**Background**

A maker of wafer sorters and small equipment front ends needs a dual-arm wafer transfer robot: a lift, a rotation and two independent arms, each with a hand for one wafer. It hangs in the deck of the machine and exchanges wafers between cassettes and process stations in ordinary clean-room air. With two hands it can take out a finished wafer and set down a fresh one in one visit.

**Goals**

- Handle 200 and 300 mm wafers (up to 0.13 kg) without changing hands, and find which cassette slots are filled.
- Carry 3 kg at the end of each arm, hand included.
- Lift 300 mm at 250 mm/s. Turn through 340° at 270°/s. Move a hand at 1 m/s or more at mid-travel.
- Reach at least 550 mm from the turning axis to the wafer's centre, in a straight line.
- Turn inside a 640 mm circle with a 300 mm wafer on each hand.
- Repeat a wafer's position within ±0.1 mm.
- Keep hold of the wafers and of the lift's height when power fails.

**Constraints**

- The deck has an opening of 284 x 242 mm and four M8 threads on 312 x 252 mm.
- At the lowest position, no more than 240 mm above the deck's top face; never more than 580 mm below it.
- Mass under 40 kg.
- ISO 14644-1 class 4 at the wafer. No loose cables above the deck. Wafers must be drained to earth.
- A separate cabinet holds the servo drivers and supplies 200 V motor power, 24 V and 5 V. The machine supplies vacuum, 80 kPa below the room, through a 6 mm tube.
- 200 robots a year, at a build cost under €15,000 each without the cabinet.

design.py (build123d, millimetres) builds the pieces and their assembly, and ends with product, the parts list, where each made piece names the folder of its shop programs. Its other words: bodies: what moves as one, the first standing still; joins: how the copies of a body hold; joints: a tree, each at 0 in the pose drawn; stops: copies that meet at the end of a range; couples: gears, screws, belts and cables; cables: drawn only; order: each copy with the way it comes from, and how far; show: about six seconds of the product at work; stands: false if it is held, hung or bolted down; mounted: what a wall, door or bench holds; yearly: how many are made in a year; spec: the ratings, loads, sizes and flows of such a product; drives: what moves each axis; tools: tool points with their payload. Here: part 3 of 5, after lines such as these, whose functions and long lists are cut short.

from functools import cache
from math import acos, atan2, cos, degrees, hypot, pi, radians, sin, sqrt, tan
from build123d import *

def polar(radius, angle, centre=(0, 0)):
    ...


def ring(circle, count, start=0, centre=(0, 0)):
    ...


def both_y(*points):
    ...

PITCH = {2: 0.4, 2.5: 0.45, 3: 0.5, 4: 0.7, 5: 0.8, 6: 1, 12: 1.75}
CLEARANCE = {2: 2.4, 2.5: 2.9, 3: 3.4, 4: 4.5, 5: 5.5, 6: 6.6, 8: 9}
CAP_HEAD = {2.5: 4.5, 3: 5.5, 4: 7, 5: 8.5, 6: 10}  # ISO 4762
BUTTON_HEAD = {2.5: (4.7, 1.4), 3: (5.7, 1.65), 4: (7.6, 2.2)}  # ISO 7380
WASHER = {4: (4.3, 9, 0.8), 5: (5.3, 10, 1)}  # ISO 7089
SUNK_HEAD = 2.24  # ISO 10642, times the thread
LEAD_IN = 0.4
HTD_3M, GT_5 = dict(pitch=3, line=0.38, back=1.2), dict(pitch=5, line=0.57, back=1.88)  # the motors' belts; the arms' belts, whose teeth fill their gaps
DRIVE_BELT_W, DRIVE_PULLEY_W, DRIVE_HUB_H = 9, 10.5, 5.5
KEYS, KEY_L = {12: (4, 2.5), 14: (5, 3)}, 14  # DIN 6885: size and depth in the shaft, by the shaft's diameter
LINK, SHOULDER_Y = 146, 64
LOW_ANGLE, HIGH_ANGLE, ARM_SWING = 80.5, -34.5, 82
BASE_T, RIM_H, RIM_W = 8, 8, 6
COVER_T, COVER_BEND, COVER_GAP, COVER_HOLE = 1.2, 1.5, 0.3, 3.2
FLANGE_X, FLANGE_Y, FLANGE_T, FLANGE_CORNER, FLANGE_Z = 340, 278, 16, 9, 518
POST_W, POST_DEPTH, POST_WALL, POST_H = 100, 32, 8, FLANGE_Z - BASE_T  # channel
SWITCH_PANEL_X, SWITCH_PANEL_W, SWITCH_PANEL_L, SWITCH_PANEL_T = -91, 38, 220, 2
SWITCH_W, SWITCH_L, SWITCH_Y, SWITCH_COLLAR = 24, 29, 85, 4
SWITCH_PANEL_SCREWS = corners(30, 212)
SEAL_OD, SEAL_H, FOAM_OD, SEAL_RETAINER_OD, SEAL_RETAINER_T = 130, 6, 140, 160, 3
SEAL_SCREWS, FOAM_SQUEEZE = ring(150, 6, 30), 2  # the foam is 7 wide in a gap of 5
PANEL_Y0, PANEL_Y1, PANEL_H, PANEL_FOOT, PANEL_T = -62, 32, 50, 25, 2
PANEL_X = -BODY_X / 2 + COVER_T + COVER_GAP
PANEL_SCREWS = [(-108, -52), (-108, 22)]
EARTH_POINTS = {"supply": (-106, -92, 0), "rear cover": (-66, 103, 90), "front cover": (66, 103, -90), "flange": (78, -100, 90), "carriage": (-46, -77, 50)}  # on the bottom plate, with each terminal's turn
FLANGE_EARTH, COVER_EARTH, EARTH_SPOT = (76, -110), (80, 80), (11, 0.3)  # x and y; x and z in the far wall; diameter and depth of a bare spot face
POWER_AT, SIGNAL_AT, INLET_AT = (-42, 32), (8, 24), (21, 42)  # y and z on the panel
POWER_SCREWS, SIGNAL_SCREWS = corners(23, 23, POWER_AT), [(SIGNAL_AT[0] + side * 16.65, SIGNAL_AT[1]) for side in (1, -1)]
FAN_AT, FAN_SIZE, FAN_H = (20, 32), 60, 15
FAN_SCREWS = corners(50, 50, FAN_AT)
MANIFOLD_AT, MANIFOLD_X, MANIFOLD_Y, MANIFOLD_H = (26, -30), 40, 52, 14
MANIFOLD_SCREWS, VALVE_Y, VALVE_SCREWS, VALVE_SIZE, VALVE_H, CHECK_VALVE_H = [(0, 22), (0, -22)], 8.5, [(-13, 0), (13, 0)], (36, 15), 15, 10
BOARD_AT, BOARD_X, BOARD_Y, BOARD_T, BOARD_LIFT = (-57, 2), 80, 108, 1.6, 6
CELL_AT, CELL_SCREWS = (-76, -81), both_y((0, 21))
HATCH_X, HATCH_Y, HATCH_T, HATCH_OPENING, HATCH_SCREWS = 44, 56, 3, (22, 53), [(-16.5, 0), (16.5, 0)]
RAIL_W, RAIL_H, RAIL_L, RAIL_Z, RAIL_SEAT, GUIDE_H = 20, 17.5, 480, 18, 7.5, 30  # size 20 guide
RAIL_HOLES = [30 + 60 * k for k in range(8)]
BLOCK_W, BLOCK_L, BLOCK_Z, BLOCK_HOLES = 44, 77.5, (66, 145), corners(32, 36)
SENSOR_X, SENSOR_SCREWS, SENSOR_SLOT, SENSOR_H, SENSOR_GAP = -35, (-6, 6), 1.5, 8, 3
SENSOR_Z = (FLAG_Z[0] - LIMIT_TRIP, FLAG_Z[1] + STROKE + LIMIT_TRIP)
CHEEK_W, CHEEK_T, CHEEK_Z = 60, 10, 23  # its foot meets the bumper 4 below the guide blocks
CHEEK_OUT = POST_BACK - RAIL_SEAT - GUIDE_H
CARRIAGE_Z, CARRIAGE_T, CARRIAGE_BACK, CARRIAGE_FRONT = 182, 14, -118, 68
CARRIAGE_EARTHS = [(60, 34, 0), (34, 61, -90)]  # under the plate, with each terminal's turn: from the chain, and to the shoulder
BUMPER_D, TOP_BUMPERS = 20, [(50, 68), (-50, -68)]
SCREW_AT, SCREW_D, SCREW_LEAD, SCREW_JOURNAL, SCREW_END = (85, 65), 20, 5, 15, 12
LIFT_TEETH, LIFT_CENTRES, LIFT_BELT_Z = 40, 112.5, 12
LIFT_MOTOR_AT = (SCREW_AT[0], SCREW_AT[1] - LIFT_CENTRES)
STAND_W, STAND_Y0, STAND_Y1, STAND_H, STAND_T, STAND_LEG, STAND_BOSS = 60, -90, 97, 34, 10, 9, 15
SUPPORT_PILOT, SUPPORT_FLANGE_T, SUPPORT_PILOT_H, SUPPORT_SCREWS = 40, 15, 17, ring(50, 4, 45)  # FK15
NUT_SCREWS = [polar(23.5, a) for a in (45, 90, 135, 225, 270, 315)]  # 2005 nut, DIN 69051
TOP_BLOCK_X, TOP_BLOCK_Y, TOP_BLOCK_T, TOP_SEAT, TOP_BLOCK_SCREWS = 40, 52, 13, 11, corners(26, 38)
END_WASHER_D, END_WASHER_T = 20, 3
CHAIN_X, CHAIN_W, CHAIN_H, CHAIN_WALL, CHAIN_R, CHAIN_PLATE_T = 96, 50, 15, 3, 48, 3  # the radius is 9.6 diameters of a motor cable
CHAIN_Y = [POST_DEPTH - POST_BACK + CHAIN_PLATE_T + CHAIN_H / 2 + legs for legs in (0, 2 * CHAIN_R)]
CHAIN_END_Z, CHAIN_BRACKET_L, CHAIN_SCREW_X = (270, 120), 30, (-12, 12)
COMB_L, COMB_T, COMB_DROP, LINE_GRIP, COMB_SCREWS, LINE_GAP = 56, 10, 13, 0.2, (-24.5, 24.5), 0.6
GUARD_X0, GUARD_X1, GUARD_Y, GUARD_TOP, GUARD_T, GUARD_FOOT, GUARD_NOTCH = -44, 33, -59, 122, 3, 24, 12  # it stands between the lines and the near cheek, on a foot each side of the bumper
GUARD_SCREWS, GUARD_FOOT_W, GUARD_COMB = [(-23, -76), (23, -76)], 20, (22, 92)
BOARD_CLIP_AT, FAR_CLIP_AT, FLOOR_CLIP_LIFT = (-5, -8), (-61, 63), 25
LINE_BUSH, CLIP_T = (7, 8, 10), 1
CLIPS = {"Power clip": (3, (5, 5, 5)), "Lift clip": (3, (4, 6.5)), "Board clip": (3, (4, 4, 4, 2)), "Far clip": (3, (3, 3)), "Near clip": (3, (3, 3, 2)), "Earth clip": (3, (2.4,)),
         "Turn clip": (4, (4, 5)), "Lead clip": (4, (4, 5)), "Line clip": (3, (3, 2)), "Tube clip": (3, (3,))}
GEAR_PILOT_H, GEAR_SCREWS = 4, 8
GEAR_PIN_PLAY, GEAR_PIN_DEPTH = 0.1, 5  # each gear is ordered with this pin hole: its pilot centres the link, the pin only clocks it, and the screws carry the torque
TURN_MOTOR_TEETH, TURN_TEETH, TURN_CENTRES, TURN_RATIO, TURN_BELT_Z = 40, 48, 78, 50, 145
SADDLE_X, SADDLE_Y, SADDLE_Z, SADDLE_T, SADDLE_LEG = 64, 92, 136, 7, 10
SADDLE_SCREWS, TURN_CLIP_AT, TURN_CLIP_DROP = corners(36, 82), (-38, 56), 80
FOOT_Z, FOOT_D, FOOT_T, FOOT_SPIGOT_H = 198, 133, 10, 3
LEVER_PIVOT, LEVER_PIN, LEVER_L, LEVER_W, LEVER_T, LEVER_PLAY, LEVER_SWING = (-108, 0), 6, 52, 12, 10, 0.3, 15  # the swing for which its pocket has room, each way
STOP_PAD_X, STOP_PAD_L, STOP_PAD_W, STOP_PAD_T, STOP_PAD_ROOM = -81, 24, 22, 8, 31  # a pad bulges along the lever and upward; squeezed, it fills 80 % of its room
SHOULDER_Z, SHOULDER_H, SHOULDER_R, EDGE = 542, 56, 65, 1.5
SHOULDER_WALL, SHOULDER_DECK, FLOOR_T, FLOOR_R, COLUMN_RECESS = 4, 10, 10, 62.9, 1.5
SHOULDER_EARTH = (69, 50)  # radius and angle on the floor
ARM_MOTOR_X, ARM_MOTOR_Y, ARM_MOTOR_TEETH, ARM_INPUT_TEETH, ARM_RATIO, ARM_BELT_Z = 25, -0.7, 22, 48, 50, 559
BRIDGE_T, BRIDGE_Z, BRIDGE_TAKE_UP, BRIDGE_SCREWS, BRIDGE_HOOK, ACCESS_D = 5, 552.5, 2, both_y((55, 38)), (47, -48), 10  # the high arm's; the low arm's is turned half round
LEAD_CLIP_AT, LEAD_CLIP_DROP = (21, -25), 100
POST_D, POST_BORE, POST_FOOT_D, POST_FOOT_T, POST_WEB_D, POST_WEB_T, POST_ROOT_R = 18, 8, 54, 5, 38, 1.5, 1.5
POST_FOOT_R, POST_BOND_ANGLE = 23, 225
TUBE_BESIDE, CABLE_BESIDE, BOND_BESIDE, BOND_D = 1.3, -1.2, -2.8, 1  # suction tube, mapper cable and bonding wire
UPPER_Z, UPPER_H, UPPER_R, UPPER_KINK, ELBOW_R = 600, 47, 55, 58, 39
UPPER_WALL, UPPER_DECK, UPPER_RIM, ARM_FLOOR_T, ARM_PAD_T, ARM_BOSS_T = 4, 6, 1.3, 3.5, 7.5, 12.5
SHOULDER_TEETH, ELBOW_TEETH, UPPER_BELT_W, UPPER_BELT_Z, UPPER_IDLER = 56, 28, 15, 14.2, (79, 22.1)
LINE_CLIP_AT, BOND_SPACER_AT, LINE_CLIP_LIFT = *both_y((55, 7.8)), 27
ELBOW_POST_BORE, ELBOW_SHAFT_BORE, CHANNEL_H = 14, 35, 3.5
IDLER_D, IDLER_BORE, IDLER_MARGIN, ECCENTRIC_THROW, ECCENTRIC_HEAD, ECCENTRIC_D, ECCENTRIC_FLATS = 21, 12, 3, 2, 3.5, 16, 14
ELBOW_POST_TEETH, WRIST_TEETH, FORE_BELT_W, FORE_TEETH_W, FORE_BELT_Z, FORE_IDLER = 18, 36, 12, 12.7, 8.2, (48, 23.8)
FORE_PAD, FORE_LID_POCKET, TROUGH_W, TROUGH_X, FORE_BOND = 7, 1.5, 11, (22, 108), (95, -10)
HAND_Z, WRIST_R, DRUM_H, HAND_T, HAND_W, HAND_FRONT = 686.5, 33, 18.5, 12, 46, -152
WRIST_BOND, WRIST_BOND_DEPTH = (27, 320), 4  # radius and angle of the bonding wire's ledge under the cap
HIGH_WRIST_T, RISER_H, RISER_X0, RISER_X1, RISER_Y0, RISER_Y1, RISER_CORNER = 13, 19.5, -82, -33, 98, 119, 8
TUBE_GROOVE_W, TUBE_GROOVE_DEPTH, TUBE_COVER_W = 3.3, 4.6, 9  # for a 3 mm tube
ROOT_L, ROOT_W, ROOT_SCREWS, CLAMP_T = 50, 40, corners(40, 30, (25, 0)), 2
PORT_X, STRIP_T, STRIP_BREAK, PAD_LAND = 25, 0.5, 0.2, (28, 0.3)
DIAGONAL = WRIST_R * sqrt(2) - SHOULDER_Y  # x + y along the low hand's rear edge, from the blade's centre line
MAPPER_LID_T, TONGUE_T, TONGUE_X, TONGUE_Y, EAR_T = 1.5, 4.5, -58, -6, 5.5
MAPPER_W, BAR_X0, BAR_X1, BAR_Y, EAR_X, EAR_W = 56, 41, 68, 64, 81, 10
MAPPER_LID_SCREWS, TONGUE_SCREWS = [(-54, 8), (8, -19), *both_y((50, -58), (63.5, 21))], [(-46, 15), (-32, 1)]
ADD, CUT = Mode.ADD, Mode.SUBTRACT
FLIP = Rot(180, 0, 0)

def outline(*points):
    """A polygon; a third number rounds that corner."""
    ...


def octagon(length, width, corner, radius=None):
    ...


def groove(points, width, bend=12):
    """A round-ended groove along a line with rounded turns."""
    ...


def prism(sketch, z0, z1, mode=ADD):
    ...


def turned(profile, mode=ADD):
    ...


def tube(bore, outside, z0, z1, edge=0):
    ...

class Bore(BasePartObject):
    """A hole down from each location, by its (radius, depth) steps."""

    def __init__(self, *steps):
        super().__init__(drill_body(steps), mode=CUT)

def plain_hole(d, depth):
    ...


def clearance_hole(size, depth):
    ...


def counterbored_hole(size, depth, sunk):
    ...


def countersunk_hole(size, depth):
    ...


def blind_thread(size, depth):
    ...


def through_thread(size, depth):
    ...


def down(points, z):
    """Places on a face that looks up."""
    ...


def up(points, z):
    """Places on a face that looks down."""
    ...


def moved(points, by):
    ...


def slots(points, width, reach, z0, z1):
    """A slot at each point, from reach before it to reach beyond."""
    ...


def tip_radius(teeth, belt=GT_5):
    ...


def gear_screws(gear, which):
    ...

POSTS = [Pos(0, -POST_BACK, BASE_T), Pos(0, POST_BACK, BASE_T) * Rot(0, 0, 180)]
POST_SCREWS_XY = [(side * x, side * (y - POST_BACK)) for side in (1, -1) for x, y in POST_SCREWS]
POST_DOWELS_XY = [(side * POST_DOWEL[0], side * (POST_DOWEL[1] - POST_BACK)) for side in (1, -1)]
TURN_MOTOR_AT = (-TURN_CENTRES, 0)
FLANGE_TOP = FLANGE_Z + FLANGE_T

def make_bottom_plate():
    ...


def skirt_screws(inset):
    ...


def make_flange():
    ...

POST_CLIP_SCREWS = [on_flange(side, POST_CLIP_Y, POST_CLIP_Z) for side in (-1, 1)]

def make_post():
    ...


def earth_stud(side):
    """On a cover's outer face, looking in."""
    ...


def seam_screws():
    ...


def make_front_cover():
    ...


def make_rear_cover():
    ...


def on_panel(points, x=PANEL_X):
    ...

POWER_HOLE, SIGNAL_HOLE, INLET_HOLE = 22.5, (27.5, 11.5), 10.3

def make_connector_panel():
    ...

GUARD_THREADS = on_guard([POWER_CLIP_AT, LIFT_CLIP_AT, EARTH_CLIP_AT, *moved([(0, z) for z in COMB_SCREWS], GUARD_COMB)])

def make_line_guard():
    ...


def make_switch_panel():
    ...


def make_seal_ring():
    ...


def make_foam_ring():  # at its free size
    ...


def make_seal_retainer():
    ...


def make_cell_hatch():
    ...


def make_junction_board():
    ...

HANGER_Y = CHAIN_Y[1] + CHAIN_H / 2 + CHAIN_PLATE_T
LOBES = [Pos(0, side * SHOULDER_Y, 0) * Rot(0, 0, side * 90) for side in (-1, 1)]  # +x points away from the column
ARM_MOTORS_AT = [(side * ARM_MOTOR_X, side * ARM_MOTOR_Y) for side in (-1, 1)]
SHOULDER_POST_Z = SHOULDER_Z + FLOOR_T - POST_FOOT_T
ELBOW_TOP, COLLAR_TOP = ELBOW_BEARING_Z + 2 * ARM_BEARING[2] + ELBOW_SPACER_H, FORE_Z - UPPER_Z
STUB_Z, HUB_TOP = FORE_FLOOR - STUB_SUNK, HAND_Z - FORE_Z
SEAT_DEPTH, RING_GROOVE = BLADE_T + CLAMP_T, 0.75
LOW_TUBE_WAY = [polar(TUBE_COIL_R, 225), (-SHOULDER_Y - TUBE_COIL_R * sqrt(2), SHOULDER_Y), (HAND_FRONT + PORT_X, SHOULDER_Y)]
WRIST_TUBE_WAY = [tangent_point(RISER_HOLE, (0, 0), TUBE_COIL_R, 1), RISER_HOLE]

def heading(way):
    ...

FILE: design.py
@cache
def make_blade_clamp():
    with BuildPart() as part:
        with Locations((ROOT_L / 2, 0, CLAMP_T / 2)):
            Box(ROOT_L - 0.5, ROOT_W - 0.5, CLAMP_T)
        with Locations(*down(ROOT_SCREWS, CLAMP_T)):
            countersunk_hole(2.5, CLAMP_T)
    return part.part


MAPPER_H, MAPPER_FLOOR = HAND_T - MAPPER_LID_T, 1.5
FIBRE_Y, FIBRE_HEAD = BAR_Y - EAR_W / 2, 3


def mapper_outline():
    fork = [(BAR_X0, MAPPER_W / 2, 3.5), (BAR_X0, BAR_Y - EAR_W), (BAR_X0 + EAR_W - 4, BAR_Y), (EAR_X, BAR_Y), (EAR_X, BAR_Y - EAR_W), (BAR_X1, BAR_Y - EAR_W, 2.2)]
    edge = DIAGONAL + 0.15
    return outline((TONGUE_X, TONGUE_Y, 2.2), (edge - TONGUE_Y, TONGUE_Y), (edge + MAPPER_W / 2, -MAPPER_W / 2), *[(x, -y, *r) for x, y, *r in fork], *fork[::-1],
                   (edge - HAND_W / 2 + 9, MAPPER_W / 2), (edge - HAND_W / 2 + 3, HAND_W / 2, 3.5), (TONGUE_X, HAND_W / 2))


@cache
def make_mapper_body():
    with BuildPart() as part:
        prism(mapper_outline(), 0, MAPPER_H)
        prism(outline((DIAGONAL + 0.15 + BAR_Y, -BAR_Y), (DIAGONAL + 0.15 - BAR_Y, BAR_Y), (2 * TONGUE_X, BAR_Y), (2 * TONGUE_X, -BAR_Y)), 0, MAPPER_H - TONGUE_T, CUT)
        with Locations((BAR_X1 - 1, 0, 0)):
            Box(2 * EAR_W, 3 * BAR_Y, MAPPER_H - EAR_T, align=(Align.MIN, Align.CENTER, Align.MIN), mode=CUT)
        room = [(BAR_X0 + 3, 24, 1), (BAR_X0 + 3, BAR_Y - EAR_W, 3.2), (BAR_X1 - 8, BAR_Y - EAR_W, 3.2)]
        prism(outline((-2, -10, 3.2), (14, -12, 3.2), (14, -24, 3.2), *[(x, -y, r) for x, y, r in room], *room[::-1], (-14, 24, 3.2), (-14, 4, 3.2)), MAPPER_FLOOR, MAPPER_H, CUT)
        prism(groove([(0, -MAPPER_W / 2), (0, 0)], TUBE_GROOVE_W), MAPPER_FLOOR, MAPPER_H, CUT)
        for side in (1, -1):
            prism(groove([(BAR_X1 - 11, side * (BAR_Y - 20)), (BAR_X1 - 11, side * FIBRE_Y), (EAR_X + 3, side * FIBRE_Y)], FIBRE_HEAD + 0.2, 6), MAPPER_H - FIBRE_HEAD, MAPPER_H, CUT)
        with Locations(*down(TONGUE_SCREWS, MAPPER_H)):
            countersunk_hole(3, MAPPER_H)
        with Locations(*down(MAPPER_LID_SCREWS[:1], MAPPER_H)):
            through_thread(2, TONGUE_T)
        with Locations(*down(MAPPER_LID_SCREWS[1:], MAPPER_H)):
            blind_thread(2, 4.5)
    return part.part


@cache
def make_mapper_lid():
    with BuildPart() as part:
        prism(mapper_outline(), 0, MAPPER_LID_T)
        with Locations(*down(MAPPER_LID_SCREWS, MAPPER_LID_T)):
            countersunk_hole(2, MAPPER_LID_T)
    return part.part


# ---------------------------------------------------------------- bought parts

def hex_socket(across, z, depth):
    with BuildSketch() as socket:
        RegularPolygon(across / 2, 6, major_radius=False)
    prism(socket.sketch, z - depth, z, CUT)


def shank(size, length):
    return [(0, -length), (size / 2, -length, 0.1 * size)]


@cache
def make_cap_screw(size, length):
    with BuildPart() as part:
        turned([*shank(size, length), (size / 2, 0), (CAP_HEAD[size] / 2, 0), (CAP_HEAD[size] / 2, size, 0.1 * size), (0, size)])
        hex_socket({2.5: 2, 3: 2.5}.get(size, size - 1), size, 0.55 * size)
    return part.part


@cache
def make_button_screw(size, length):
    head, height = BUTTON_HEAD[size]
    with BuildPart() as part:
        turned([*shank(size, length), (size / 2, 0), (head / 2, 0), (head / 2, 0.2 * height), (0.42 * head, 0.6 * height), (0.24 * head, height), (0, height)])
        hex_socket(min(size - 1, 2.5), height, 0.7 * height)
    return part.part


@cache
def make_sunk_screw(size, length):
    head = SUNK_HEAD * size / 2
    with BuildPart() as part:
        turned([*shank(size, length), (size / 2, size / 2 - head), (head, 0), (0, 0)])
        hex_socket(0.62 * size, 0, 0.44 * size)
    return part.part


@cache
def make_set_screw(size, length):
    with BuildPart() as part:
        turned([*shank(size, length), (size / 2, 0), (0, 0)])
        hex_socket(size / 2, 0, 0.4 * length)
    return part.part


@cache
def make_dowel(d, length):
    with BuildPart() as part:
        turned(tube(0, d, 0, length, 0.1 * d))
    return part.part


@cache
def make_nut(size):
    """M3 is plain, M4 has a nylon insert."""
    flats, height = {3: (5.5, 2.4), 4: (7, 3.2)}[size]
    with BuildPart() as part:
        with BuildSketch():
            RegularPolygon(flats / 2, 6, major_radius=False)
            Circle(size / 2, mode=CUT)
        extrude(amount=height)
        if size == 4:
            turned([(2, height), (3.3, height), (3.3, 5, 0.5), (2, 5)])
    return part.part


@cache
def make_ring(bore, outside, height):
    with BuildPart() as part:
        turned(tube(bore, outside, 0, height))
    return part.part


def race_split(bore, outside):
    return bore + 0.32 * (outside - bore)


@cache
def make_inner_ring(bore, outside, width):
    with BuildPart() as part:
        race = race_split(bore, outside) / 2
        turned([(bore / 2, 0, 0.3), (race, 0), (race, width), (bore / 2, width, 0.3)])
    return part.part


@cache
def make_outer_ring(bore, outside, width):
    shield, race = race_split(bore, outside) / 2 + 0.05, (outside - 0.32 * (outside - bore)) / 2
    with BuildPart() as part:
        turned([(shield, 0.3), (race, 0.3), (race, 0), (outside / 2, 0, 0.3), (outside / 2, width, 0.3), (race, width), (race, width - 0.3), (shield, width - 0.3)])
    return part.part


@cache
def make_lock_nut(size, outside, height):
    with BuildPart() as part:
        turned([(size / 2, 0), (size / 2 + 1.7, 0), (size / 2 + 1.7, 0.6), (outside / 2, 0.6), (outside / 2, height), (size / 2, height)])
        with PolarLocations(outside / 2, 4):
            Box(2.4, 3, 2 * height + 2, mode=CUT)
    return part.part


PLUG_Z, PLUG_L = 22, 18


def plug_x(size):
    return size / 8 + 1


@cache
def make_servo_case(size, length, flange, pilot, circle, holes, shaft, out):
    """Face at z = 0, shaft along +z; stator, encoder and any brake are inside."""
    with BuildPart() as part:
        prism(octagon(size, size, 2), -flange, 0)
        prism(octagon(size, size, 0.32 * size), -length + 18, -flange)
        prism(octagon(size - 2, size - 2, 0.32 * size), -length, -length + 18)
        turned(tube(0, pilot, 0, 2.5))
        with Locations(*[(side * plug_x(size), size / 2 + 3, PLUG_Z - length) for side in (1, -1)]):  # keyed power and encoder plugs
            Box(10, 12, PLUG_L)
        with Locations(*down(ring(circle, holes, 45), 0)):
            clearance_hole(4, flange)
        turned(tube(0, shaft + 0.1, -12, 2.5), CUT)
        turned(tube(0, size / 2 + 0.1, -length + 24, -11.95), CUT)
    return part.part


def keyed_end(d, end, sign):
    """The key's seat and the M5 centre hole in a shaft's end, which looks up for sign 1."""
    size, depth = KEYS[d]
    with BuildSketch(Plane.YZ.offset(d / 2 - depth)) as seat:
        with Locations((0, end - sign * (KEY_L / 2 + 1))):
            SlotOverall(KEY_L, size, rotation=90)
    extrude(seat.sketch, amount=size, mode=CUT)
    with Locations(*(down if sign > 0 else up)([(0, 0)], end)):
        plain_hole(5, END_THREAD)


END_THREAD = 11


@cache
def make_servo_shaft(size, length, shaft, out, **_):
    with BuildPart() as part:
        turned([(0, -length + 24.05), (size / 4, -length + 24.05), (size / 4, -12), (shaft / 2, -12), (shaft / 2, out, 0.5), (0, out)])
        if shaft in KEYS:
            keyed_end(shaft, out, 1)
        else:
            with Locations((shaft / 2 - 0.5, 0, 4)):
                Box(2, shaft, out, align=(Align.MIN, Align.CENTER, Align.MIN), mode=CUT)
    return part.part

@cache
def make_key(d):
    """Where it lies in a shaft about z."""
    size, depth = KEYS[d]
    with BuildPart() as part:
        with BuildSketch(Plane.YZ.offset(d / 2 - depth)):
            SlotOverall(KEY_L, size, rotation=90)
        extrude(amount=size)
    return part.part


@cache
def make_end_washer():
    with BuildPart() as part:
        turned(tube(0, END_WASHER_D, 0, END_WASHER_T))
        with Locations((0, 0, END_WASHER_T)):
            countersunk_hole(5, END_WASHER_T)
    return part.part


def gear_levels(drop, flange_t, output):
    return -drop, -drop - flange_t, output / 2 - 4


@cache
def make_gear_housing(output, flange, flange_circle, drop, flange_t, cover, cover_t, shaft, screw, **_):
    """Flexspline flange and crossed roller ring of a hollow strain wave unit; z = 0 is the output's face."""
    top, bottom, skirt = gear_levels(drop, flange_t, output)
    with BuildPart() as part:
        turned([(skirt + 0.05, top), (flange / 2, top, 0.5), (flange / 2, bottom), (cover / 2, bottom), (cover / 2, bottom - cover_t, 0.5), (shaft / 2 + 0.05, bottom - cover_t), (shaft / 2 + 0.05, bottom + 2), (skirt + 0.05, bottom + 2)])
        with Locations(*down(ring(flange_circle, GEAR_SCREWS, 180 / GEAR_SCREWS), top)):
            clearance_hole(screw, flange_t)
    return part.part


@cache
def make_gear_output(output, pilot, output_circle, drop, flange_t, shaft, screw, **_):
    top, bottom, skirt = gear_levels(drop, flange_t, output)
    with BuildPart() as part:
        turned([(shaft / 2 + 0.05, GEAR_PILOT_H), (pilot / 2, GEAR_PILOT_H, 0.5), (pilot / 2, 0), (output / 2, 0, 0.5), (output / 2, top + 0.05), (skirt, top + 0.05), (skirt, bottom + 2.05), (skirt - 5, bottom + 2.05),
                (skirt - 5, top - 2), (shaft / 2 + 0.05, top - 2)])
        with Locations(*down(ring(output_circle, GEAR_SCREWS, 180 / GEAR_SCREWS), 0)):
            through_thread(screw, drop - 1.5)
        with Locations((output_circle / 2, 0, 0)):  # the link's dowel slips in, so that no press loads the crossed rollers
            plain_hole(screw + GEAR_PIN_PLAY, GEAR_PIN_DEPTH)
            Bore((screw / 2 + LEAD_IN, 0), (0, screw / 2 + LEAD_IN))
    return part.part


@cache
def make_wave_generator(output, drop, flange_t, shaft, bore, length, **_):
    top, bottom, skirt = gear_levels(drop, flange_t, output)
    with BuildPart() as part:
        turned(tube(bore, shaft, -length, GEAR_PILOT_H, 0.4))
        turned(tube(bore, 2 * skirt - 10.1, bottom + 2.05, top - 2.05))
        with Locations((shaft / 2 - 0.5, 0, -length)):
            Box(2, shaft, DRIVE_HUB_H + 3, align=(Align.MIN, Align.CENTER, Align.MIN), mode=CUT)
    return part.part


def hub_radius(bore):
    return bore / 2 + (7 if bore in KEYS else 4.5)


def set_screw_tips(bore):
    """Radius and angle of a drive pulley's two set screws: on the key or flat, and on the round."""
    return [(bore / 2 + (KEYS[bore][0] - KEYS[bore][1] if bore in KEYS else -0.5), 0), (bore / 2, 90)]


@cache
def make_drive_pulley(teeth, bore):
    """Teeth from z = 0 up, between two flanges; the hub and its set screws lie below."""
    tip = tip_radius(teeth, HTD_3M)
    with BuildPart() as part:
        turned(tube(bore, 2 * tip, 0, DRIVE_PULLEY_W))
        with BuildSketch():
            with PolarLocations(tip + 0.25, teeth):
                SlotOverall(3, 1.85)
        extrude(amount=DRIVE_PULLEY_W, mode=CUT)
        for z in (0, DRIVE_PULLEY_W - 0.5):
            turned(tube(bore, 2 * tip + 4, z, z + 0.5))
        turned(tube(bore, 2 * hub_radius(bore), -DRIVE_HUB_H, 0))
        if bore in KEYS:
            Box(set_screw_tips(bore)[0][0] + 0.2, KEYS[bore][0], 3 * DRIVE_PULLEY_W, align=(Align.MIN, Align.CENTER, Align.CENTER), mode=CUT)
        with Locations(*[Rot(0, 0, angle) * Pos(hub_radius(bore) + 0.5, 0, -DRIVE_HUB_H / 2) * Rot(0, 90, 0) for _, angle in set_screw_tips(bore)]):
            through_thread(3, hub_radius(bore) - bore / 2 + 1.5)
    return part.part


def band(wheels):
    """The area inside a line that runs anticlockwise round the wheels (x, y, radius); a negative radius presses from outside."""
    angles = [degrees(atan2(v - y, u - x) - acos((r - s) / hypot(u - x, v - y))) for (x, y, r), (u, v, s) in zip(wheels, wheels[1:] + wheels[:1])]
    with BuildSketch() as sketch:
        with BuildLine():
            for k, (x, y, r) in enumerate(wheels):
                (u, v, s), wrap = wheels[(k + 1) % len(wheels)], (angles[k] - angles[k - 1]) % 360 - (360 if r < 0 else 0)
                ThreePointArc(*[polar(r, angles[k - 1] + share * wrap, (x, y)) for share in (0, 0.5, 1)])
                Line(polar(r, angles[k], (x, y)), polar(s, angles[k], (u, v)))
        make_face()
    return sketch.sketch


@cache
def make_belt(first, second, centres, width=DRIVE_BELT_W, idler=None):
    kind = GT_5 if idler else HTD_3M
    near, far = [[(idler[0], side * idler[1], -IDLER_D / 2 - kind["back"])] if idler else [] for side in (-1, 1)]
    wheels = [(0, 0, tip_radius(first, kind)), *near, (centres, 0, tip_radius(second, kind)), *far]
    with BuildPart() as part:
        prism(band([(x, y, r + kind["back"]) for x, y, r in wheels]), 0, width)
        prism(band(wheels), 0, width, CUT)
    return part.part


@cache
def make_idler_sleeve(height):
    with BuildPart() as part:
        turned(tube(IDLER_BORE, IDLER_BORE + 2.4, 0, height))
    return part.part


@cache
def make_idler_wheel(height):
    with BuildPart() as part:
        turned(tube(IDLER_BORE + 2.5, IDLER_D + 2, 0.5, height - 0.5))
        turned(tube(IDLER_D, IDLER_D + 3, 1.4, height - 1.1), CUT)
    return part.part


@cache
def make_chain_end():
    """Its back, with the two threads, looks along -y."""
    with BuildPart() as part:
        with BuildSketch():
            Rectangle(CHAIN_W, CHAIN_H)
            RectangleRounded(CHAIN_W - 2 * CHAIN_WALL, CHAIN_H - 2 * CHAIN_WALL, 1, mode=CUT)
        extrude(amount=CHAIN_BRACKET_L)
        with Locations(*on_chain_end()):
            through_thread(3, CHAIN_WALL)
    return part.part


def on_chain_end(out=0):
    return [Pos(x, -CHAIN_H / 2 - out, CHAIN_BRACKET_L / 2) * Rot(90, 0, 0) for x in CHAIN_SCREW_X]


def clip_lanes(screw, row):
    """The y and z of each line in a clip."""
    return [(screw + 1 + CLIP_T + sum(row[:k]) + d / 2, CLIP_T + (max(row) - LINE_GRIP) / 2) for k, d in enumerate(row)]


def clip_loop(screw, row, wall):
    lines = [(*lane, (d - LINE_GRIP) / 2 + wall) for lane, d in zip(clip_lanes(screw, row), row)]
    with BuildSketch() as loop:
        with Locations(lines[0][:2]):
            Circle(lines[0][2])
        for pair in zip(lines, lines[1:]):
            add(band(list(pair)))
    return loop.sketch


@cache
def make_clip(screw, row):
    """A P-clip as its screw closes it: the screw stands at the origin, and the lines run along x, squeezed in the loop."""
    lanes, width = clip_lanes(screw, row), 2 * screw + 2
    outside, inside = [Plane.YZ.offset(-width / 2) * clip_loop(screw, row, wall) for wall in (CLIP_T - 0.05, 0)]
    with BuildPart() as part:
        with Locations((0, -width / 2, 0)):
            Box(width, lanes[0][0] + width / 2, 2 * CLIP_T, align=(Align.CENTER, Align.MIN, Align.MIN))
        extrude(outside, amount=width, dir=(1, 0, 0))
        extrude(inside, amount=width, dir=(1, 0, 0), mode=CUT)
        with Locations((0, 0, 2 * CLIP_T)):
            clearance_hole(screw, 2 * CLIP_T)
    return part.part


UNION_D, UNION_L, MAPPER_PLUG_D, MAPPER_PLUG_L = 4, 12, 4.5, 16


@cache
def make_stop_pad():
    with BuildPart() as part:
        Box(STOP_PAD_L, STOP_PAD_W, STOP_PAD_T, align=(Align.CENTER, Align.CENTER, Align.MIN))
    return part.part


@cache
def make_elbow_bush():
    """Its flange lies on z = 0."""
    outside = (ELBOW_POST_BORE + 0.09) / 2
    with BuildPart() as part:
        turned([(6, -8), (outside, -8, 0.3), (outside, 0), (10, 0), (10, 1), (6, 1, 0.8)])
    return part.part


@cache
def make_earth_stud():
    with BuildPart() as part:
        turned([(0, 0), (2, 0), (2, 10, 0.4), (0, 10)])
    return part.part


@cache
def make_rail():
    with BuildPart() as part:
        half = [(RAIL_W / 2, 0), (RAIL_W / 2, 5), (RAIL_W / 2 - 2.5, 7.5), (RAIL_W / 2 - 2.5, 10.5), (RAIL_W / 2, 13), (RAIL_W / 2, RAIL_H - 1.5), (RAIL_W / 2 - 1.5, RAIL_H)]
        prism(outline(*half, *[(-x, y) for x, y in half[::-1]]), 0, RAIL_L)
        with Locations(*[Pos(0, RAIL_H, z) * Rot(-90, 0, 0) for z in RAIL_HOLES]):
            counterbored_hole(5, RAIL_H, 8.5)
    return part.part


BLOCK_THREAD = 6


@cache
def make_guide_block():
    side = RAIL_W / 2 + 0.05
    half = [(BLOCK_W / 2, GUIDE_H), (BLOCK_W / 2, 4.6), (side, 4.6), (side, 5.05), (side - 2.5, 7.55), (side - 2.5, 10.45), (side, 12.95), (side, RAIL_H + 0.05)]
    with BuildPart() as part:
        prism(outline(*half, *[(-x, y) for x, y in half[::-1]]), -BLOCK_L / 2, BLOCK_L / 2)
        with Locations(*[Pos(x, GUIDE_H, z) * Rot(-90, 0, 0) for x, z in BLOCK_HOLES]):
            through_thread(5, BLOCK_THREAD)
    return part.part


STAND_TOP = BASE_T + STAND_H
BOSS_TOP, SUPPORT_RINGS = STAND_TOP + STAND_BOSS, (-SUPPORT_PILOT_H - 0.5, SUPPORT_FLANGE_T + 0.5)
SUPPORT_Z, TOP_BEARING_Z = BOSS_TOP + SUPPORT_RINGS[0], FLANGE_Z - TOP_SEAT + 1
SCREW_NUT_H, BALL_NUT_L, BALL_NUT_FLANGE_T = 5, 51, 10
SCREW_THREAD = (LIFT_BELT_Z + DRIVE_PULLEY_W + DRIVE_HUB_H, SUPPORT_Z + 1)


@cache
def make_ball_screw():
    """With its ends machined by the supplier, for a 15 mm support unit and a 6002."""
    shoulder, journal = BOSS_TOP + SUPPORT_RINGS[1], SCREW_JOURNAL / 2 + 0.005  # k5
    with BuildPart() as part:
        turned([(0, LIFT_BELT_Z), (SCREW_END / 2, LIFT_BELT_Z, 0.5), (SCREW_END / 2, SCREW_THREAD[0]), (SCREW_JOURNAL / 2, SCREW_THREAD[0]), (SCREW_JOURNAL / 2, shoulder), (SCREW_D / 2, shoulder),
                (SCREW_D / 2, TOP_BEARING_Z), (journal, TOP_BEARING_Z), (journal, TOP_BEARING_Z + 9, 0.6), (0, TOP_BEARING_Z + 9)])
        keyed_end(SCREW_END, LIFT_BELT_Z, -1)
    return part.part


@cache
def make_ball_nut():
    with BuildPart() as part:
        turned(tube(SCREW_D + 0.1, 58, -BALL_NUT_FLANGE_T, 0))
        Box(44, 60, 2 * BALL_NUT_FLANGE_T, mode=Mode.INTERSECT)
        turned(tube(SCREW_D + 0.1, 36, -BALL_NUT_L, 0))
        with Locations(*down(NUT_SCREWS, 0)):
            clearance_hole(6, BALL_NUT_FLANGE_T)
    return part.part


@cache
def make_support_housing():
    with BuildPart() as part:
        prism(octagon(52, 52, 7), 0, SUPPORT_FLANGE_T)
        turned(tube(0, SUPPORT_PILOT, -SUPPORT_PILOT_H, 0))
        turned(tube(0, 22.1, *SUPPORT_RINGS), CUT)
        turned(tube(0, 28.1, -9.05, 9.05), CUT)
        with Locations(*down(SUPPORT_SCREWS, SUPPORT_FLANGE_T)):
            counterbored_hole(5, SUPPORT_FLANGE_T, 6)
    return part.part


@cache
def make_support_rings():
    with BuildPart() as part:
        turned(tube(SCREW_JOURNAL, 22, *SUPPORT_RINGS))
        turned(tube(SCREW_JOURNAL, 28, -9, 9))
    return part.part


@cache
def make_bumper(height):
    with BuildPart() as part:
        turned([*shank(5, 7), (2.5, 0), (BUMPER_D / 2, 0), (BUMPER_D / 2, height, 1), (0, height)])
    return part.part


@cache
def make_standoff(size, length):
    with BuildPart() as part:
        with BuildSketch():
            RegularPolygon({3: 5.5, 4: 7}[size] / 2, 6, major_radius=False)
        extrude(amount=length)
        turned([*shank(size, 6), (size / 2, 0), (0, 0)])
        with Locations((0, 0, length)):
            through_thread(size, min(length - 0.8, 12))
    return part.part


@cache
def make_limit_sensor():
    """Mounting face at z = 0."""
    with BuildPart() as part:
        Box(12, 24, SENSOR_H, align=(Align.CENTER, Align.CENTER, Align.MIN))
        slots([(0, y) for y in SENSOR_SCREWS], CLEARANCE[3], (0, SENSOR_SLOT), 0, SENSOR_H)
    return part.part


CELL_D, CELL_L, CELL_Z, HOLDER, HOLDER_LIP = 14.5, 25, 11, (17, 34, 15), 2.6  # 1/2 AA; the side walls reach over the cell by 0.5


@cache
def make_cell():
    with BuildPart() as part:
        Cylinder(CELL_D / 2, CELL_L, rotation=(90, 0, 0))
    return part.part


@cache
def make_cell_holder():
    with BuildPart() as part:
        Box(*HOLDER, align=(Align.CENTER, Align.CENTER, Align.MIN))
        with Locations((0, 0, CELL_Z)):
            Cylinder(CELL_D / 2, CELL_L, rotation=(90, 0, 0), mode=CUT)
        with Locations((0, 0, CELL_Z + HOLDER_LIP)):
            Box(HOLDER[0], CELL_L, CELL_D, align=(Align.CENTER, Align.CENTER, Align.MIN), mode=CUT)
        prism(groove(CELL_SCREWS, 8), 0, 2)
        with Locations(*down(CELL_SCREWS, 2)):
            clearance_hole(3, 2)
    return part.part


@cache
def make_fan():
    with BuildPart() as part:
        with BuildSketch():
            RectangleRounded(FAN_SIZE, FAN_SIZE, 4)
            Circle(FAN_SIZE / 2 - 1.5, mode=CUT)
            with Locations(*moved(FAN_SCREWS, (-FAN_AT[0], -FAN_AT[1]))):
                Circle(CLEARANCE[4] / 2, mode=CUT)
        extrude(amount=FAN_H)
        turned(tube(0, 22, 0, FAN_H - 1))
        for angle in (0, 90):
            Box(FAN_SIZE - 1, 3, 2, rotation=(0, 0, angle), align=(Align.CENTER, Align.CENTER, Align.MIN))
        with Locations((0, 0, 8.5)), PolarLocations(18, 7):
            Box(17, 12, 0.8, rotation=(40, 0, 0))
    return part.part


MANIFOLD_PORTS = {"inlet": 0, "low tube": -7, "high tube": 7, "low switch": -14, "high switch": 14}


@cache
def make_manifold():
    with BuildPart() as part:
        Box(MANIFOLD_X, MANIFOLD_Y, MANIFOLD_H, align=(Align.CENTER, Align.CENTER, Align.MIN))
        with Locations(*[Pos(-MANIFOLD_X / 2, y, 9) * Rot(0, 90, 0) for y in MANIFOLD_PORTS.values()]):
            Cylinder(3, 8)
        with Locations(*down(MANIFOLD_SCREWS, MANIFOLD_H)):
            clearance_hole(4, MANIFOLD_H)
        with Locations(*down(both_y(*moved(VALVE_SCREWS, (0, VALVE_Y))), MANIFOLD_H)):
            through_thread(3, 7)
    return part.part


@cache
def make_valve():
    with BuildPart() as part:
        Box(*VALVE_SIZE, VALVE_H, align=(Align.CENTER, Align.CENTER, Align.MIN))
        Box(16, VALVE_SIZE[1], VALVE_H + 12, align=(Align.CENTER, Align.CENTER, Align.MIN))
        with Locations(*down(VALVE_SCREWS, VALVE_H)):
            clearance_hole(3, VALVE_H)
    return part.part


@cache
def make_check_valve():
    with BuildPart() as part:
        Box(*VALVE_SIZE, CHECK_VALVE_H, align=(Align.CENTER, Align.CENTER, Align.MAX))
        with Locations(*down(VALVE_SCREWS, 0)):
            clearance_hole(3, CHECK_VALVE_H)
    return part.part


SWITCH_DEPTH = 26


@cache
def make_vacuum_switch():
    """z = 0 is the top of its collar."""
    with BuildPart() as part:
        for grow, radius, z0, z1 in ((0, 1, 0, SWITCH_PANEL_T - 0.3), (4, 3.2, -SWITCH_COLLAR, 0), (0, 3.2, -SWITCH_DEPTH, 0)):
            with BuildSketch(Plane.XY.offset(z0)):
                RectangleRounded(SWITCH_W + grow, SWITCH_L + grow, radius)
            extrude(amount=z1 - z0)
    return part.part


@cache
def make_power_connector():
    """z = 0 is the panel's outer face."""
    with BuildPart() as part:
        with BuildSketch():
            RectangleRounded(30, 30, 3)
        extrude(amount=2)
        turned(tube(0, POWER_HOLE - 0.5, -11, 14))
        turned(tube(0, POWER_HOLE - 4, 4, 14), CUT)
        with Locations((POWER_HOLE / 2 - 2, 0, 9)):
            Box(2, 2, 10)
        with Locations(*down(moved(POWER_SCREWS, (-POWER_AT[0], -POWER_AT[1])), 2)):
            clearance_hole(3, 2)
    return part.part


@cache
def make_signal_connector():
    with BuildPart() as part:
        with BuildSketch():
            RectangleRounded(12.5, 39.5, 1)
        extrude(amount=1)
        prism(outline((4, -12.6, 2), (4, 12.6, 2), (-4, 11.4, 2), (-4, -11.4, 2)), 1, 7)
        with BuildSketch():
            RectangleRounded(SIGNAL_HOLE[1] - 0.6, SIGNAL_HOLE[0] - 0.6, 2)
        extrude(amount=-10)
        with Locations(*down([(0, y - SIGNAL_AT[0]) for y, z in SIGNAL_SCREWS], 1)):
            clearance_hole(3, 1)
    return part.part


@cache
def make_inlet_fitting():
    with BuildPart() as part:
        with BuildSketch():
            RegularPolygon(7, 6, major_radius=False)
        extrude(amount=4)
        turned(tube(0, 10, -11, 10))
        turned(tube(0, 3, -11, 10), CUT)
        turned(tube(0, 6, -3, 10), CUT)
    return part.part


@cache
def make_inlet_nut():
    with BuildPart() as part:
        with BuildSketch():
            RegularPolygon(8, 6, major_radius=False)
            Circle(5, mode=CUT)
        extrude(amount=5)
    return part.part


LUG_T, LUG_L, LUG_D, WASHER_T = 0.8, 14, 3.6, 0.5
TAG_T, TAG_L, TAG_D = 0.5, 10, 2.2


@cache
def make_ring_terminal(size, thickness, length, barrel):
    """Its barrel points along +y."""
    with BuildPart() as part:
        prism(groove([(0, 0), (0, length - size)], barrel - 0.2), 0, thickness)
        turned(tube(0, 2 * size, 0, thickness))
        with Locations((0, length, 0)):
            Box(barrel, 1.5 * size, barrel, align=(Align.CENTER, Align.MAX, Align.MIN))
        with Locations((0, 0, thickness)):
            plain_hole(size + 0.3, thickness)
    return part.part


@cache
def make_toothed_washer():
    with BuildPart() as part:
        turned(tube(4.3, 8, 0, WASHER_T))
        with PolarLocations(4, 8):
            Box(1.6, 1.2, 4 * WASHER_T, mode=CUT)
    return part.part


ELBOW_FITTING_H, BARB_REACH = 4.4, 7


@cache
def make_elbow_fitting():
    """Its stud points up, its barb along +x."""
    with BuildPart() as part:
        Box(5, 5, ELBOW_FITTING_H, align=(Align.CENTER, Align.CENTER, Align.MAX))
        turned(tube(0, 3, 0, 2.5))
        with Locations(Pos(0, 0, -2) * Rot(0, 90, 0)):
            Cylinder(1.2, BARB_REACH, align=(Align.CENTER, Align.CENTER, Align.MIN))
            Cylinder(0.6, BARB_REACH, align=(Align.CENTER, Align.CENTER, Align.MIN), mode=CUT)
        turned(tube(0, 1.5, -3, 2.5), CUT)
    return part.part


@cache
def make_o_ring():
    with BuildPart() as part:
        Torus(3.5, 0.5)
    return part.part


AMPLIFIER = (34, 18, 7)


@cache
def make_amplifier():
    with BuildPart() as part:
        Box(*AMPLIFIER, align=(Align.CENTER, Align.CENTER, Align.MIN))
    return part.part


FIBRE_HEAD_L = 14


@cache
def make_fibre_head():
    """Its sleeve begins at x = 0."""
    with BuildPart() as part:
        Box(FIBRE_HEAD_L, FIBRE_HEAD, FIBRE_HEAD, align=(Align.MAX, Align.CENTER, Align.CENTER))
        Cylinder(1, 9, rotation=(0, 90, 0), align=(Align.CENTER, Align.CENTER, Align.MIN))
    return part.part


# ---------------------------------------------------------------- where everything sits

SIDES = {"low": (-1, LOW_ANGLE), "high": (1, HIGH_ANGLE)}
UPPER = [Pos(0, side * SHOULDER_Y, UPPER_Z) * Rot(0, 0, side * (90 + angle)) for side, angle in SIDES.values()]
FORE = [upper * Pos(LINK, 0, COLLAR_TOP) * Rot(0, 0, side * (180 - 2 * angle)) for upper, (side, angle) in zip(UPPER, SIDES.values())]
HAND = [Pos(-2 * LINK * sin(radians(angle)), side * SHOULDER_Y, HAND_Z) for side, angle in SIDES.values()]
WRIST = [hand * Pos(0, 0, -HUB_TOP) for hand in HAND]
ELBOWS = [upper * Pos(LINK, 0, 0) for upper in UPPER]
TURNING_ELBOWS = [fore * Pos(0, 0, -COLLAR_TOP) for fore in FORE]
LOW_PLATE, HIGH_PLATE = HAND[0] * Pos(0, 0, DRUM_H), HAND[1] * Pos(0, 0, HIGH_WRIST_T + RISER_H)
WRIST_PLATES = [LOW_PLATE * Pos(0, 0, HAND_T), HAND[1] * Pos(0, 0, HIGH_WRIST_T)]
ROOTS = [plate * Pos(HAND_FRONT, -side * SHOULDER_Y, HAND_T - SEAT_DEPTH) for plate, (side, _) in zip((LOW_PLATE, HIGH_PLATE), SIDES.values())]
MAPPER = LOW_PLATE * Pos(0, SHOULDER_Y, 0)
RAILS = [post * Pos(0, RAIL_SEAT, RAIL_Z - BASE_T) for post in POSTS]
CHEEKS = [Rot(0, 0, turn) * Pos(0, -CHEEK_OUT, CHEEK_Z) for turn in (0, 180)]
SENSORS = [POSTS[0] * Pos(SENSOR_X, POST_WALL, z - BASE_T) * Rot(-90, 0, 0) for z in SENSOR_Z]
COVERS = {"front cover": (Location(), 1), "rear cover": (Rot(0, 0, 180), -1)}
EARTH_STUDS = [place * earth_stud(side) for place, side in COVERS.values()]
EARTHS = [*[Pos(x, y, BASE_T - EARTH_SPOT[1]) * Rot(0, 0, turn) for x, y, turn in EARTH_POINTS.values()], Pos(*FLANGE_EARTH, FLANGE_Z + EARTH_SPOT[1]) * Rot(0, 0, -90) * FLIP]
MOVING_EARTHS = [*[Pos(x, y, CARRIAGE_Z + EARTH_SPOT[1]) * Rot(0, 0, turn) * FLIP for x, y, turn in CARRIAGE_EARTHS], Pos(*polar(*SHOULDER_EARTH), SHOULDER_Z + FLOOR_T - EARTH_SPOT[1]) * Rot(0, 0, SHOULDER_EARTH[1] + 90)]
COVER_EARTHS = [stud * Pos(0, 0, COVER_T) * Rot(0, 0, 90 + 90 * side) for stud, (_, side) in zip(EARTH_STUDS, COVERS.values())]
HATCH = Pos(*CELL_AT, HATCH_T)
VALVES = [Pos(MANIFOLD_AT[0], MANIFOLD_AT[1] + side * VALVE_Y, BASE_T + MANIFOLD_H + CHECK_VALVE_H) for side in (-1, 1)]
LIFT_MOTOR = Pos(*LIFT_MOTOR_AT, STAND_TOP) * Rot(0, 0, -90) * FLIP
TURN_MOTOR, TURN_GEAR = Pos(*TURN_MOTOR_AT, SADDLE_Z), Pos(0, 0, FOOT_Z)
BRIDGES = [Pos(0, 0, BRIDGE_Z) * Rot(0, 0, turn) for turn in (180, 0)]
ARM_MOTORS = [bridge * Pos(*ARM_MOTORS_AT[1], 0) for bridge in BRIDGES]
LEAD_CLIPS = [bridge * Pos(*LEAD_CLIP_AT, -LEAD_CLIP_DROP) * FLIP for bridge in BRIDGES]
ARM_GEARS = [Pos(0, 0, UPPER_Z) * lobe for lobe in LOBES]
SHOULDER_POSTS = [Pos(0, 0, SHOULDER_POST_Z) * lobe for lobe in LOBES]
LINE_CLIPS = [upper * Pos(*LINE_CLIP_AT, ARM_PAD_T + LINE_CLIP_LIFT) * Rot(0, 0, 180) for upper in UPPER]
TURN_CLIP = Pos(*TURN_CLIP_AT, CARRIAGE_Z - TURN_CLIP_DROP) * FLIP
POWER_CLIP, LIFT_CLIP, GUARD_EARTH_CLIP = [place * Rot(0, 0, turn) for place, turn in zip(GUARD_THREADS, (0, 180, 180))]
BOARD_CLIP, FAR_CLIP = [Pos(*at, BASE_T + FLOOR_CLIP_LIFT) * Rot(0, 0, turn) for at, turn in ((BOARD_CLIP_AT, 90), (FAR_CLIP_AT, -90))]
POST_CLIPS = {name: [POSTS[post] * place for place in POST_CLIP_SCREWS[flange]] for name, post, flange in (("Near clip", 0, 0), ("Earth clip", 0, 1), ("Far clip", 1, 1))}
# Each arm's bonding wire: on the post's foot, on top of the upper arm's spacer, in the forearm and in the wrist; a fifth tag lies under the spacer
BONDS = [[post * Pos(*polar(POST_FOOT_R, POST_BOND_ANGLE), POST_FOOT_T) * Rot(0, 0, 90), upper * Pos(*BOND_SPACER_AT, ARM_PAD_T + TAG_T + LINE_CLIP_LIFT) * Rot(0, 0, 90), fore * Pos(*FORE_BOND, FORE_PAD) * Rot(0, 0, -90),
          plate * Pos(*polar(*WRIST_BOND), -WRIST_BOND_DEPTH) * Rot(0, 0, WRIST_BOND[1] + 90)] for post, upper, fore, plate in zip(SHOULDER_POSTS, UPPER, FORE, WRIST_PLATES)]
SPACER_BONDS = [upper * Pos(*BOND_SPACER_AT, ARM_PAD_T) * Rot(0, 0, -90) for upper in UPPER]
UPPER_IDLERS = [upper * at for upper in UPPER for at in down(both_y(UPPER_IDLER), ARM_BOSS_T)]
FORE_IDLERS = [fore * at for fore in FORE for at in down(both_y(FORE_IDLER), FORE_PAD)]
CHAIN_PLATES = [Pos(0, y, 0) * Rot(90, 0, 0) for y in (CHAIN_Y[0] - CHAIN_H / 2, HANGER_Y)]
CHAIN_ENDS = [Pos(CHAIN_X, y, z) * Rot(0, 0, turn) for y, z, turn in zip(CHAIN_Y, CHAIN_END_Z, (0, 180))]
COMBS = [Pos(CHAIN_X, y, z - COMB_DROP) * Rot(0, 0, -90) * Rot(0, turn, 0) * Pos(0, 0, -COMB_T / 2) for y, z, turns in zip(CHAIN_Y, CHAIN_END_Z, ((0, 180), (180, 0))) for turn in turns]  # the one on the plate, then its mate
GUARD_COMBS = [Pos(GUARD_COMB[0], GUARD_Y + CHAIN_H / 2, GUARD_COMB[1]) * Rot(0, 90, 0) * Rot(0, 0, -90) * Rot(0, turn, 0) * Pos(0, 0, -COMB_T / 2) for turn in (0, 180)]
SCREW_PULLEY = Pos(*SCREW_AT, LIFT_BELT_Z + DRIVE_PULLEY_W) * FLIP
LIFT_SHAFT = LIFT_MOTOR * Rot(0, 0, 135)
LIFT_MOTOR_PULLEY = LIFT_SHAFT * Pos(0, 0, STAND_TOP - LIFT_BELT_Z - DRIVE_PULLEY_W)
TURN_PULLEY, TURN_MOTOR_PULLEY = Pos(0, 0, TURN_BELT_Z), TURN_MOTOR * Pos(0, 0, TURN_BELT_Z + DRIVE_PULLEY_W - SADDLE_Z) * FLIP
ARM_PULLEYS = [gear * Pos(0, 0, ARM_BELT_Z - UPPER_Z) for gear in ARM_GEARS]
ARM_MOTOR_PULLEYS = [motor * Pos(0, 0, ARM_BELT_Z + DRIVE_PULLEY_W - BRIDGE_Z) * FLIP for motor in ARM_MOTORS]
ARM_CENTRES = hypot(ARM_MOTOR_X, SHOULDER_Y - ARM_MOTOR_Y)
CARRIAGE_TOP, BOARD_Z, SHOULDER_FLOOR_TOP = CARRIAGE_Z + CARRIAGE_T, BASE_T + BOARD_LIFT, SHOULDER_Z + FLOOR_T
TOP_BEARING = (SCREW_JOURNAL, 32, 9)
LEVER_Z, BELT_IN = CARRIAGE_TOP - LEVER_T - LEVER_PLAY, (DRIVE_PULLEY_W - DRIVE_BELT_W) / 2
SHAFT_ENDS = up([LIFT_MOTOR_AT, SCREW_AT], LIFT_BELT_Z)
LINE_Z, UNION_AT, MAPPER_PLUG_AT, WRIST_UNION_X = ARM_PAD_T + LINE_CLIP_LIFT + clip_lanes(*CLIPS["Line clip"])[0][1], (70, TUBE_BESIDE, 14.5), (65.5, CABLE_BESIDE, 12), 3
BARB_X, BARB_Z, HIGH_TUBE_Z = HAND_FRONT + PORT_X + BARB_REACH, TUBE_GROOVE_DEPTH - 2, TUBE_GROOVE_DEPTH
WRIST_LINES = [plate * Pos(*way[0], z) * Rot(0, 0, heading(way)) for plate, way, z in ((LOW_PLATE, LOW_TUBE_WAY, BARB_Z), (HAND[1], WRIST_TUBE_WAY, HIGH_TUBE_Z))]  # +x runs from the coil into the groove
UNIONS = [place for upper, line in zip(UPPER, WRIST_LINES) for place in (upper * Pos(*UNION_AT), line * Pos(WRIST_UNION_X, 0, 0) * Rot(0, 90, 0))]
ONE = [Location()]


def on(frames, places):
    return [frame * place for frame in frames for place in places]


def at_z(*heights):
    return [Pos(0, 0, z) for z in heights]


def set_screws_in(pulleys, bore):
    return on(pulleys, [Rot(0, 0, angle) * Pos(tip + 5, 0, -DRIVE_HUB_H / 2) * Rot(0, 90, 0) for tip, angle in set_screw_tips(bore)])


PARTS = {}


def made(name, shape, places, material="aluminium 6061-T6", finish="#d9dadc anodised aluminium", **more):
    PARTS[name] = (shape, places, {"folder": name.lower().replace(" ", "_"), "material": material, "finish": finish, **more})


def bought(name, what, shape, places, **more):
    PARTS[name] = (shape, places, {"bought": what, **more})


def screws(name, head, size, length, places, finish="stainless steel"):
    standard, make = {"cap": ("ISO4762", make_cap_screw), "button": ("ISO7380", make_button_screw), "sunk": ("ISO10642", make_sunk_screw), "set": ("ISO4026", make_set_screw)}[head]
    bought(name, f"{standard} M{size}x{length}", lambda: make(size, length), places, finish=finish)


def dowels(name, d, length, places, hardened=False):
    bought(name, f"hardened dowel pin ISO 8734, {d} x {length}" if hardened else f"ISO2338 {d}x{length}", lambda: make_dowel(d, length), places, **(STEEL if hardened else {}))


def washers(name, size, places):
    bought(name, f"ISO7089 M{size}", lambda: make_ring(*WASHER[size]), places)


def thread(d, start, end, male=False, pitch=None):
    return {"male": male, "d": d, "pitch": pitch or PITCH[d], "from": list(start), "to": list(end)}


def bearing(name, what, sizes, places, grams=None):
    for which, make, share in (("inner", make_inner_ring, 0.35), ("outer", make_outer_ring, 0.65)):
        bought(f"{name} {which} ring", what, lambda make=make: make(*sizes), places, **({"grams": share * grams, "material": "bearing steel 100Cr6", "finish": "steel"} if grams else {}))

def servo(name, what, sizes, places, grams, shafts=None):
    bought(name, what, lambda: make_servo_case(**sizes), places, grams=0.8 * grams, finish="black paint", material="aluminium")
    bought(name + " shaft", what, lambda: make_servo_shaft(**sizes), shafts or places, grams=0.2 * grams, finish="steel", material="steel",
           **({"threads": [thread(5, (0, 0, sizes["out"]), (0, 0, sizes["out"] - END_THREAD))]} if sizes["shaft"] in KEYS else {}))


def strain_wave(name, what, sizes, places, outputs, grams):
    tapped = [thread(sizes["screw"], (x, y, 0), (x, y, 1.5 - sizes["drop"])) for x, y in gear_screws(sizes, "output")]
    bought(name + " housing", what, lambda: make_gear_housing(**sizes), places, grams=0.45 * grams, **STEEL)
    bought(name + " output", what, lambda: make_gear_output(**sizes), outputs, grams=0.35 * grams, threads=tapped, **STEEL)
    bought(name + " wave generator", what, lambda: make_wave_generator(**sizes), places, grams=0.2 * grams, **STEEL)


def drive_pulley(name, teeth, bore, places):
    hub, tips = -DRIVE_HUB_H / 2, set_screw_tips(bore)
    bought(name, f"timing pulley HTD 3M, {teeth} teeth, 9 wide, ordered with bore {bore}" + (" and keyway" if bore in KEYS else ""), lambda: make_drive_pulley(teeth, bore), places, material="aluminium", finish="aluminium",
           threads=[thread(3, (*polar(hub_radius(bore), angle), hub), (*polar(max(tip, bore / 2), angle), hub)) for tip, angle in tips])
    screws(name + " set screw", "set", 3, 5, set_screws_in(places, bore), BLACK_STEEL)


def key(name, d, place):
    bought(name, f"parallel key DIN 6885 A {KEYS[d][0]} x {KEYS[d][0]} x {KEY_L}", lambda: make_key(d), [place], **STEEL)


def clips(name, places, length=8):
    screw, row = CLIPS[name]
    bought(name, f"nylon P-clip for M{screw}, of the size that closes on lines of {' + '.join(map(str, row))}", lambda: make_clip(screw, row), places, material="PA6", finish="white plastic")
    screws(name + " screw", "button", screw, length, on(places, at_z(2 * CLIP_T)))


def line_bushes(name, mouths):
    bore, outside, length = LINE_BUSH
    bought(name, f"polymer press-in bush {bore} x {outside} x {length}", lambda: make_ring(bore, outside + 0.06, length), on(mouths, at_z(-length)), material="PA6", finish="dark grey plastic")


def belt(name, kind, sizes, places):
    bought(name, f"timing belt {kind}, corded urethane", lambda: make_belt(*sizes), places, material="rubber", finish="black rubber")


def lock_nut(name, size, outside, height, places):
    bought(name, f"self-locking bearing nut M{size}x1", lambda: make_lock_nut(size, outside, height), places, threads=[thread(size, (0, 0, 0), (0, 0, height), pitch=1)], **STEEL)


def standoffs(name, size, length, places):
    bought(name, f"hexagon spacer M{size} x {length}, male and female", lambda: make_standoff(size, length), places, material="brass", finish="nickel",
           threads=[thread(size, (0, 0, 0), (0, 0, -6), True), thread(size, (0, 0, length), (0, 0, max(0.8, length - 12)))])


def idlers(name, width, places, screw):
    what, height = f"flanged idler {IDLER_D} for a {width} mm belt, with two 6701 ball bearings", width + IDLER_MARGIN
    bought(name + " sleeve", what, lambda: make_idler_sleeve(height), places, grams=6, **STEEL)
    bought(name, what, lambda: make_idler_wheel(height), places, grams=8, material="aluminium", finish="aluminium")
    screws(name + " screw", "sunk", 4, screw, on(places, [Pos(ECCENTRIC_THROW, 0, height + ECCENTRIC_HEAD)]))


STEEL, BLACK_STEEL = {"material": "steel", "finish": "steel"}, "blackened steel"
URETHANE = {"material": "rubber", "finish": "#c98a2b rubber"}
SHEET, HARD, STAINLESS, BLACK = "aluminium 5052-H32", "aluminium 7075-T6", "stainless steel 303", "#2b2828 anodised aluminium"

# Every screw and ring nut without a lock of its own goes in with medium-strength thread locker, but those of the earth, which have toothed washers.
# The faces between column, shoulder floor, shoulder and posts, between each link and its floor or lid, and under each bond tag are masked from the anodising.

# Housing
made("Bottom plate", make_bottom_plate, ONE, finish="#4c4d4f anodised aluminium")
made("Flange", make_flange, at_z(FLANGE_Z))
made("Post", make_post, POSTS)
made("Front cover", make_front_cover, [COVERS["front cover"][0]], SHEET, "#dddcdb paint")
made("Rear cover", make_rear_cover, [COVERS["rear cover"][0]], SHEET, "#dddcdb paint")
made("Cell hatch", make_cell_hatch, [HATCH * FLIP], SHEET, "#4c4d4f anodised aluminium")
made("Connector panel", make_connector_panel, ONE, SHEET)
made("Line guard", make_line_guard, ONE, SHEET)
made("Switch panel", make_switch_panel, [Pos(SWITCH_PANEL_X, 0, FLANGE_TOP - SWITCH_PANEL_T)], SHEET, "#8b8c8d anodised aluminium")
made("Seal ring", make_seal_ring, at_z(FLANGE_Z + SEAL_RETAINER_T), "PTFE", "white plastic")
made("Foam ring", make_foam_ring, at_z(FLANGE_Z + SEAL_RETAINER_T), "foam", "black foam")
made("Seal retainer", make_seal_retainer, [Pos(0, 0, FLANGE_Z + SEAL_RETAINER_T) * FLIP], SHEET)
made("Junction board", make_junction_board, [Pos(*BOARD_AT, BOARD_Z)], "FR4", "green")
screws("Post foot screw", "cap", 4, 12, up(POST_SCREWS_XY, 4.4))
screws("Post head screw", "cap", 4, 20, down(POST_SCREWS_XY, FLANGE_TOP - 4.4), BLACK_STEEL)
dowels("Post foot dowel", 4, 12, down(POST_DOWELS_XY, BASE_T - 5.5))
dowels("Post head dowel", 4, 12, down(POST_DOWELS_XY, FLANGE_Z - 6.5))
screws("Seam screw", "button", 2.5, 6, seam_screws(), BLACK_STEEL)
screws("Skirt screw", "button", 2.5, 6, skirt_screws(0))
screws("Seal screw", "sunk", 3, 8, up(SEAL_SCREWS, FLANGE_Z))
screws("Switch panel screw", "sunk", 2.5, 8, down(moved(SWITCH_PANEL_SCREWS, (SWITCH_PANEL_X, 0)), FLANGE_TOP), BLACK_STEEL)
bought("Vacuum switch", "digital vacuum switch 24 V 40 mA, 0 to -101 kPa", make_vacuum_switch, down(both_y((SWITCH_PANEL_X, -SWITCH_Y)), FLANGE_TOP - SWITCH_PANEL_T), grams=35, material="plastic", finish="#96979a plastic")
bought("Power connector", "round flange connector, 19 pins, 250 V 10 A", make_power_connector, on_panel([POWER_AT]), grams=35, material="aluminium", finish="nickel")
bought("Signal connector", "D-sub connector, high density, 26 pins, 2 A", make_signal_connector, on_panel([SIGNAL_AT]), grams=10, material="steel", finish="nickel")
bought("Inlet fitting", "bulkhead push-in fitting, 6 mm tube outside and 4 mm inside", make_inlet_fitting, on_panel([INLET_AT]), material="brass", finish="nickel", threads=[thread(10, (0, 0, 0), (0, 0, -11), True, 1)])
bought("Inlet nut", "ISO4035 M10x1", make_inlet_nut, on_panel([INLET_AT], PANEL_X + PANEL_T + 5))
screws("Connector screw", "button", 3, 8, on_panel(POWER_SCREWS, PANEL_X - 2))
standoffs("Jack post", 3, 5, on_panel(SIGNAL_SCREWS, PANEL_X - 1))
bought("Connector nut", "ISO4032 M3", lambda: make_nut(3), on(on_panel(POWER_SCREWS + SIGNAL_SCREWS, PANEL_X + PANEL_T), [FLIP]))
screws("Panel screw", "cap", 4, 8, down(PANEL_SCREWS, BASE_T + PANEL_T + WASHER_T))
TOOTHED = "toothed lock washer DIN 6797 A 4.3"
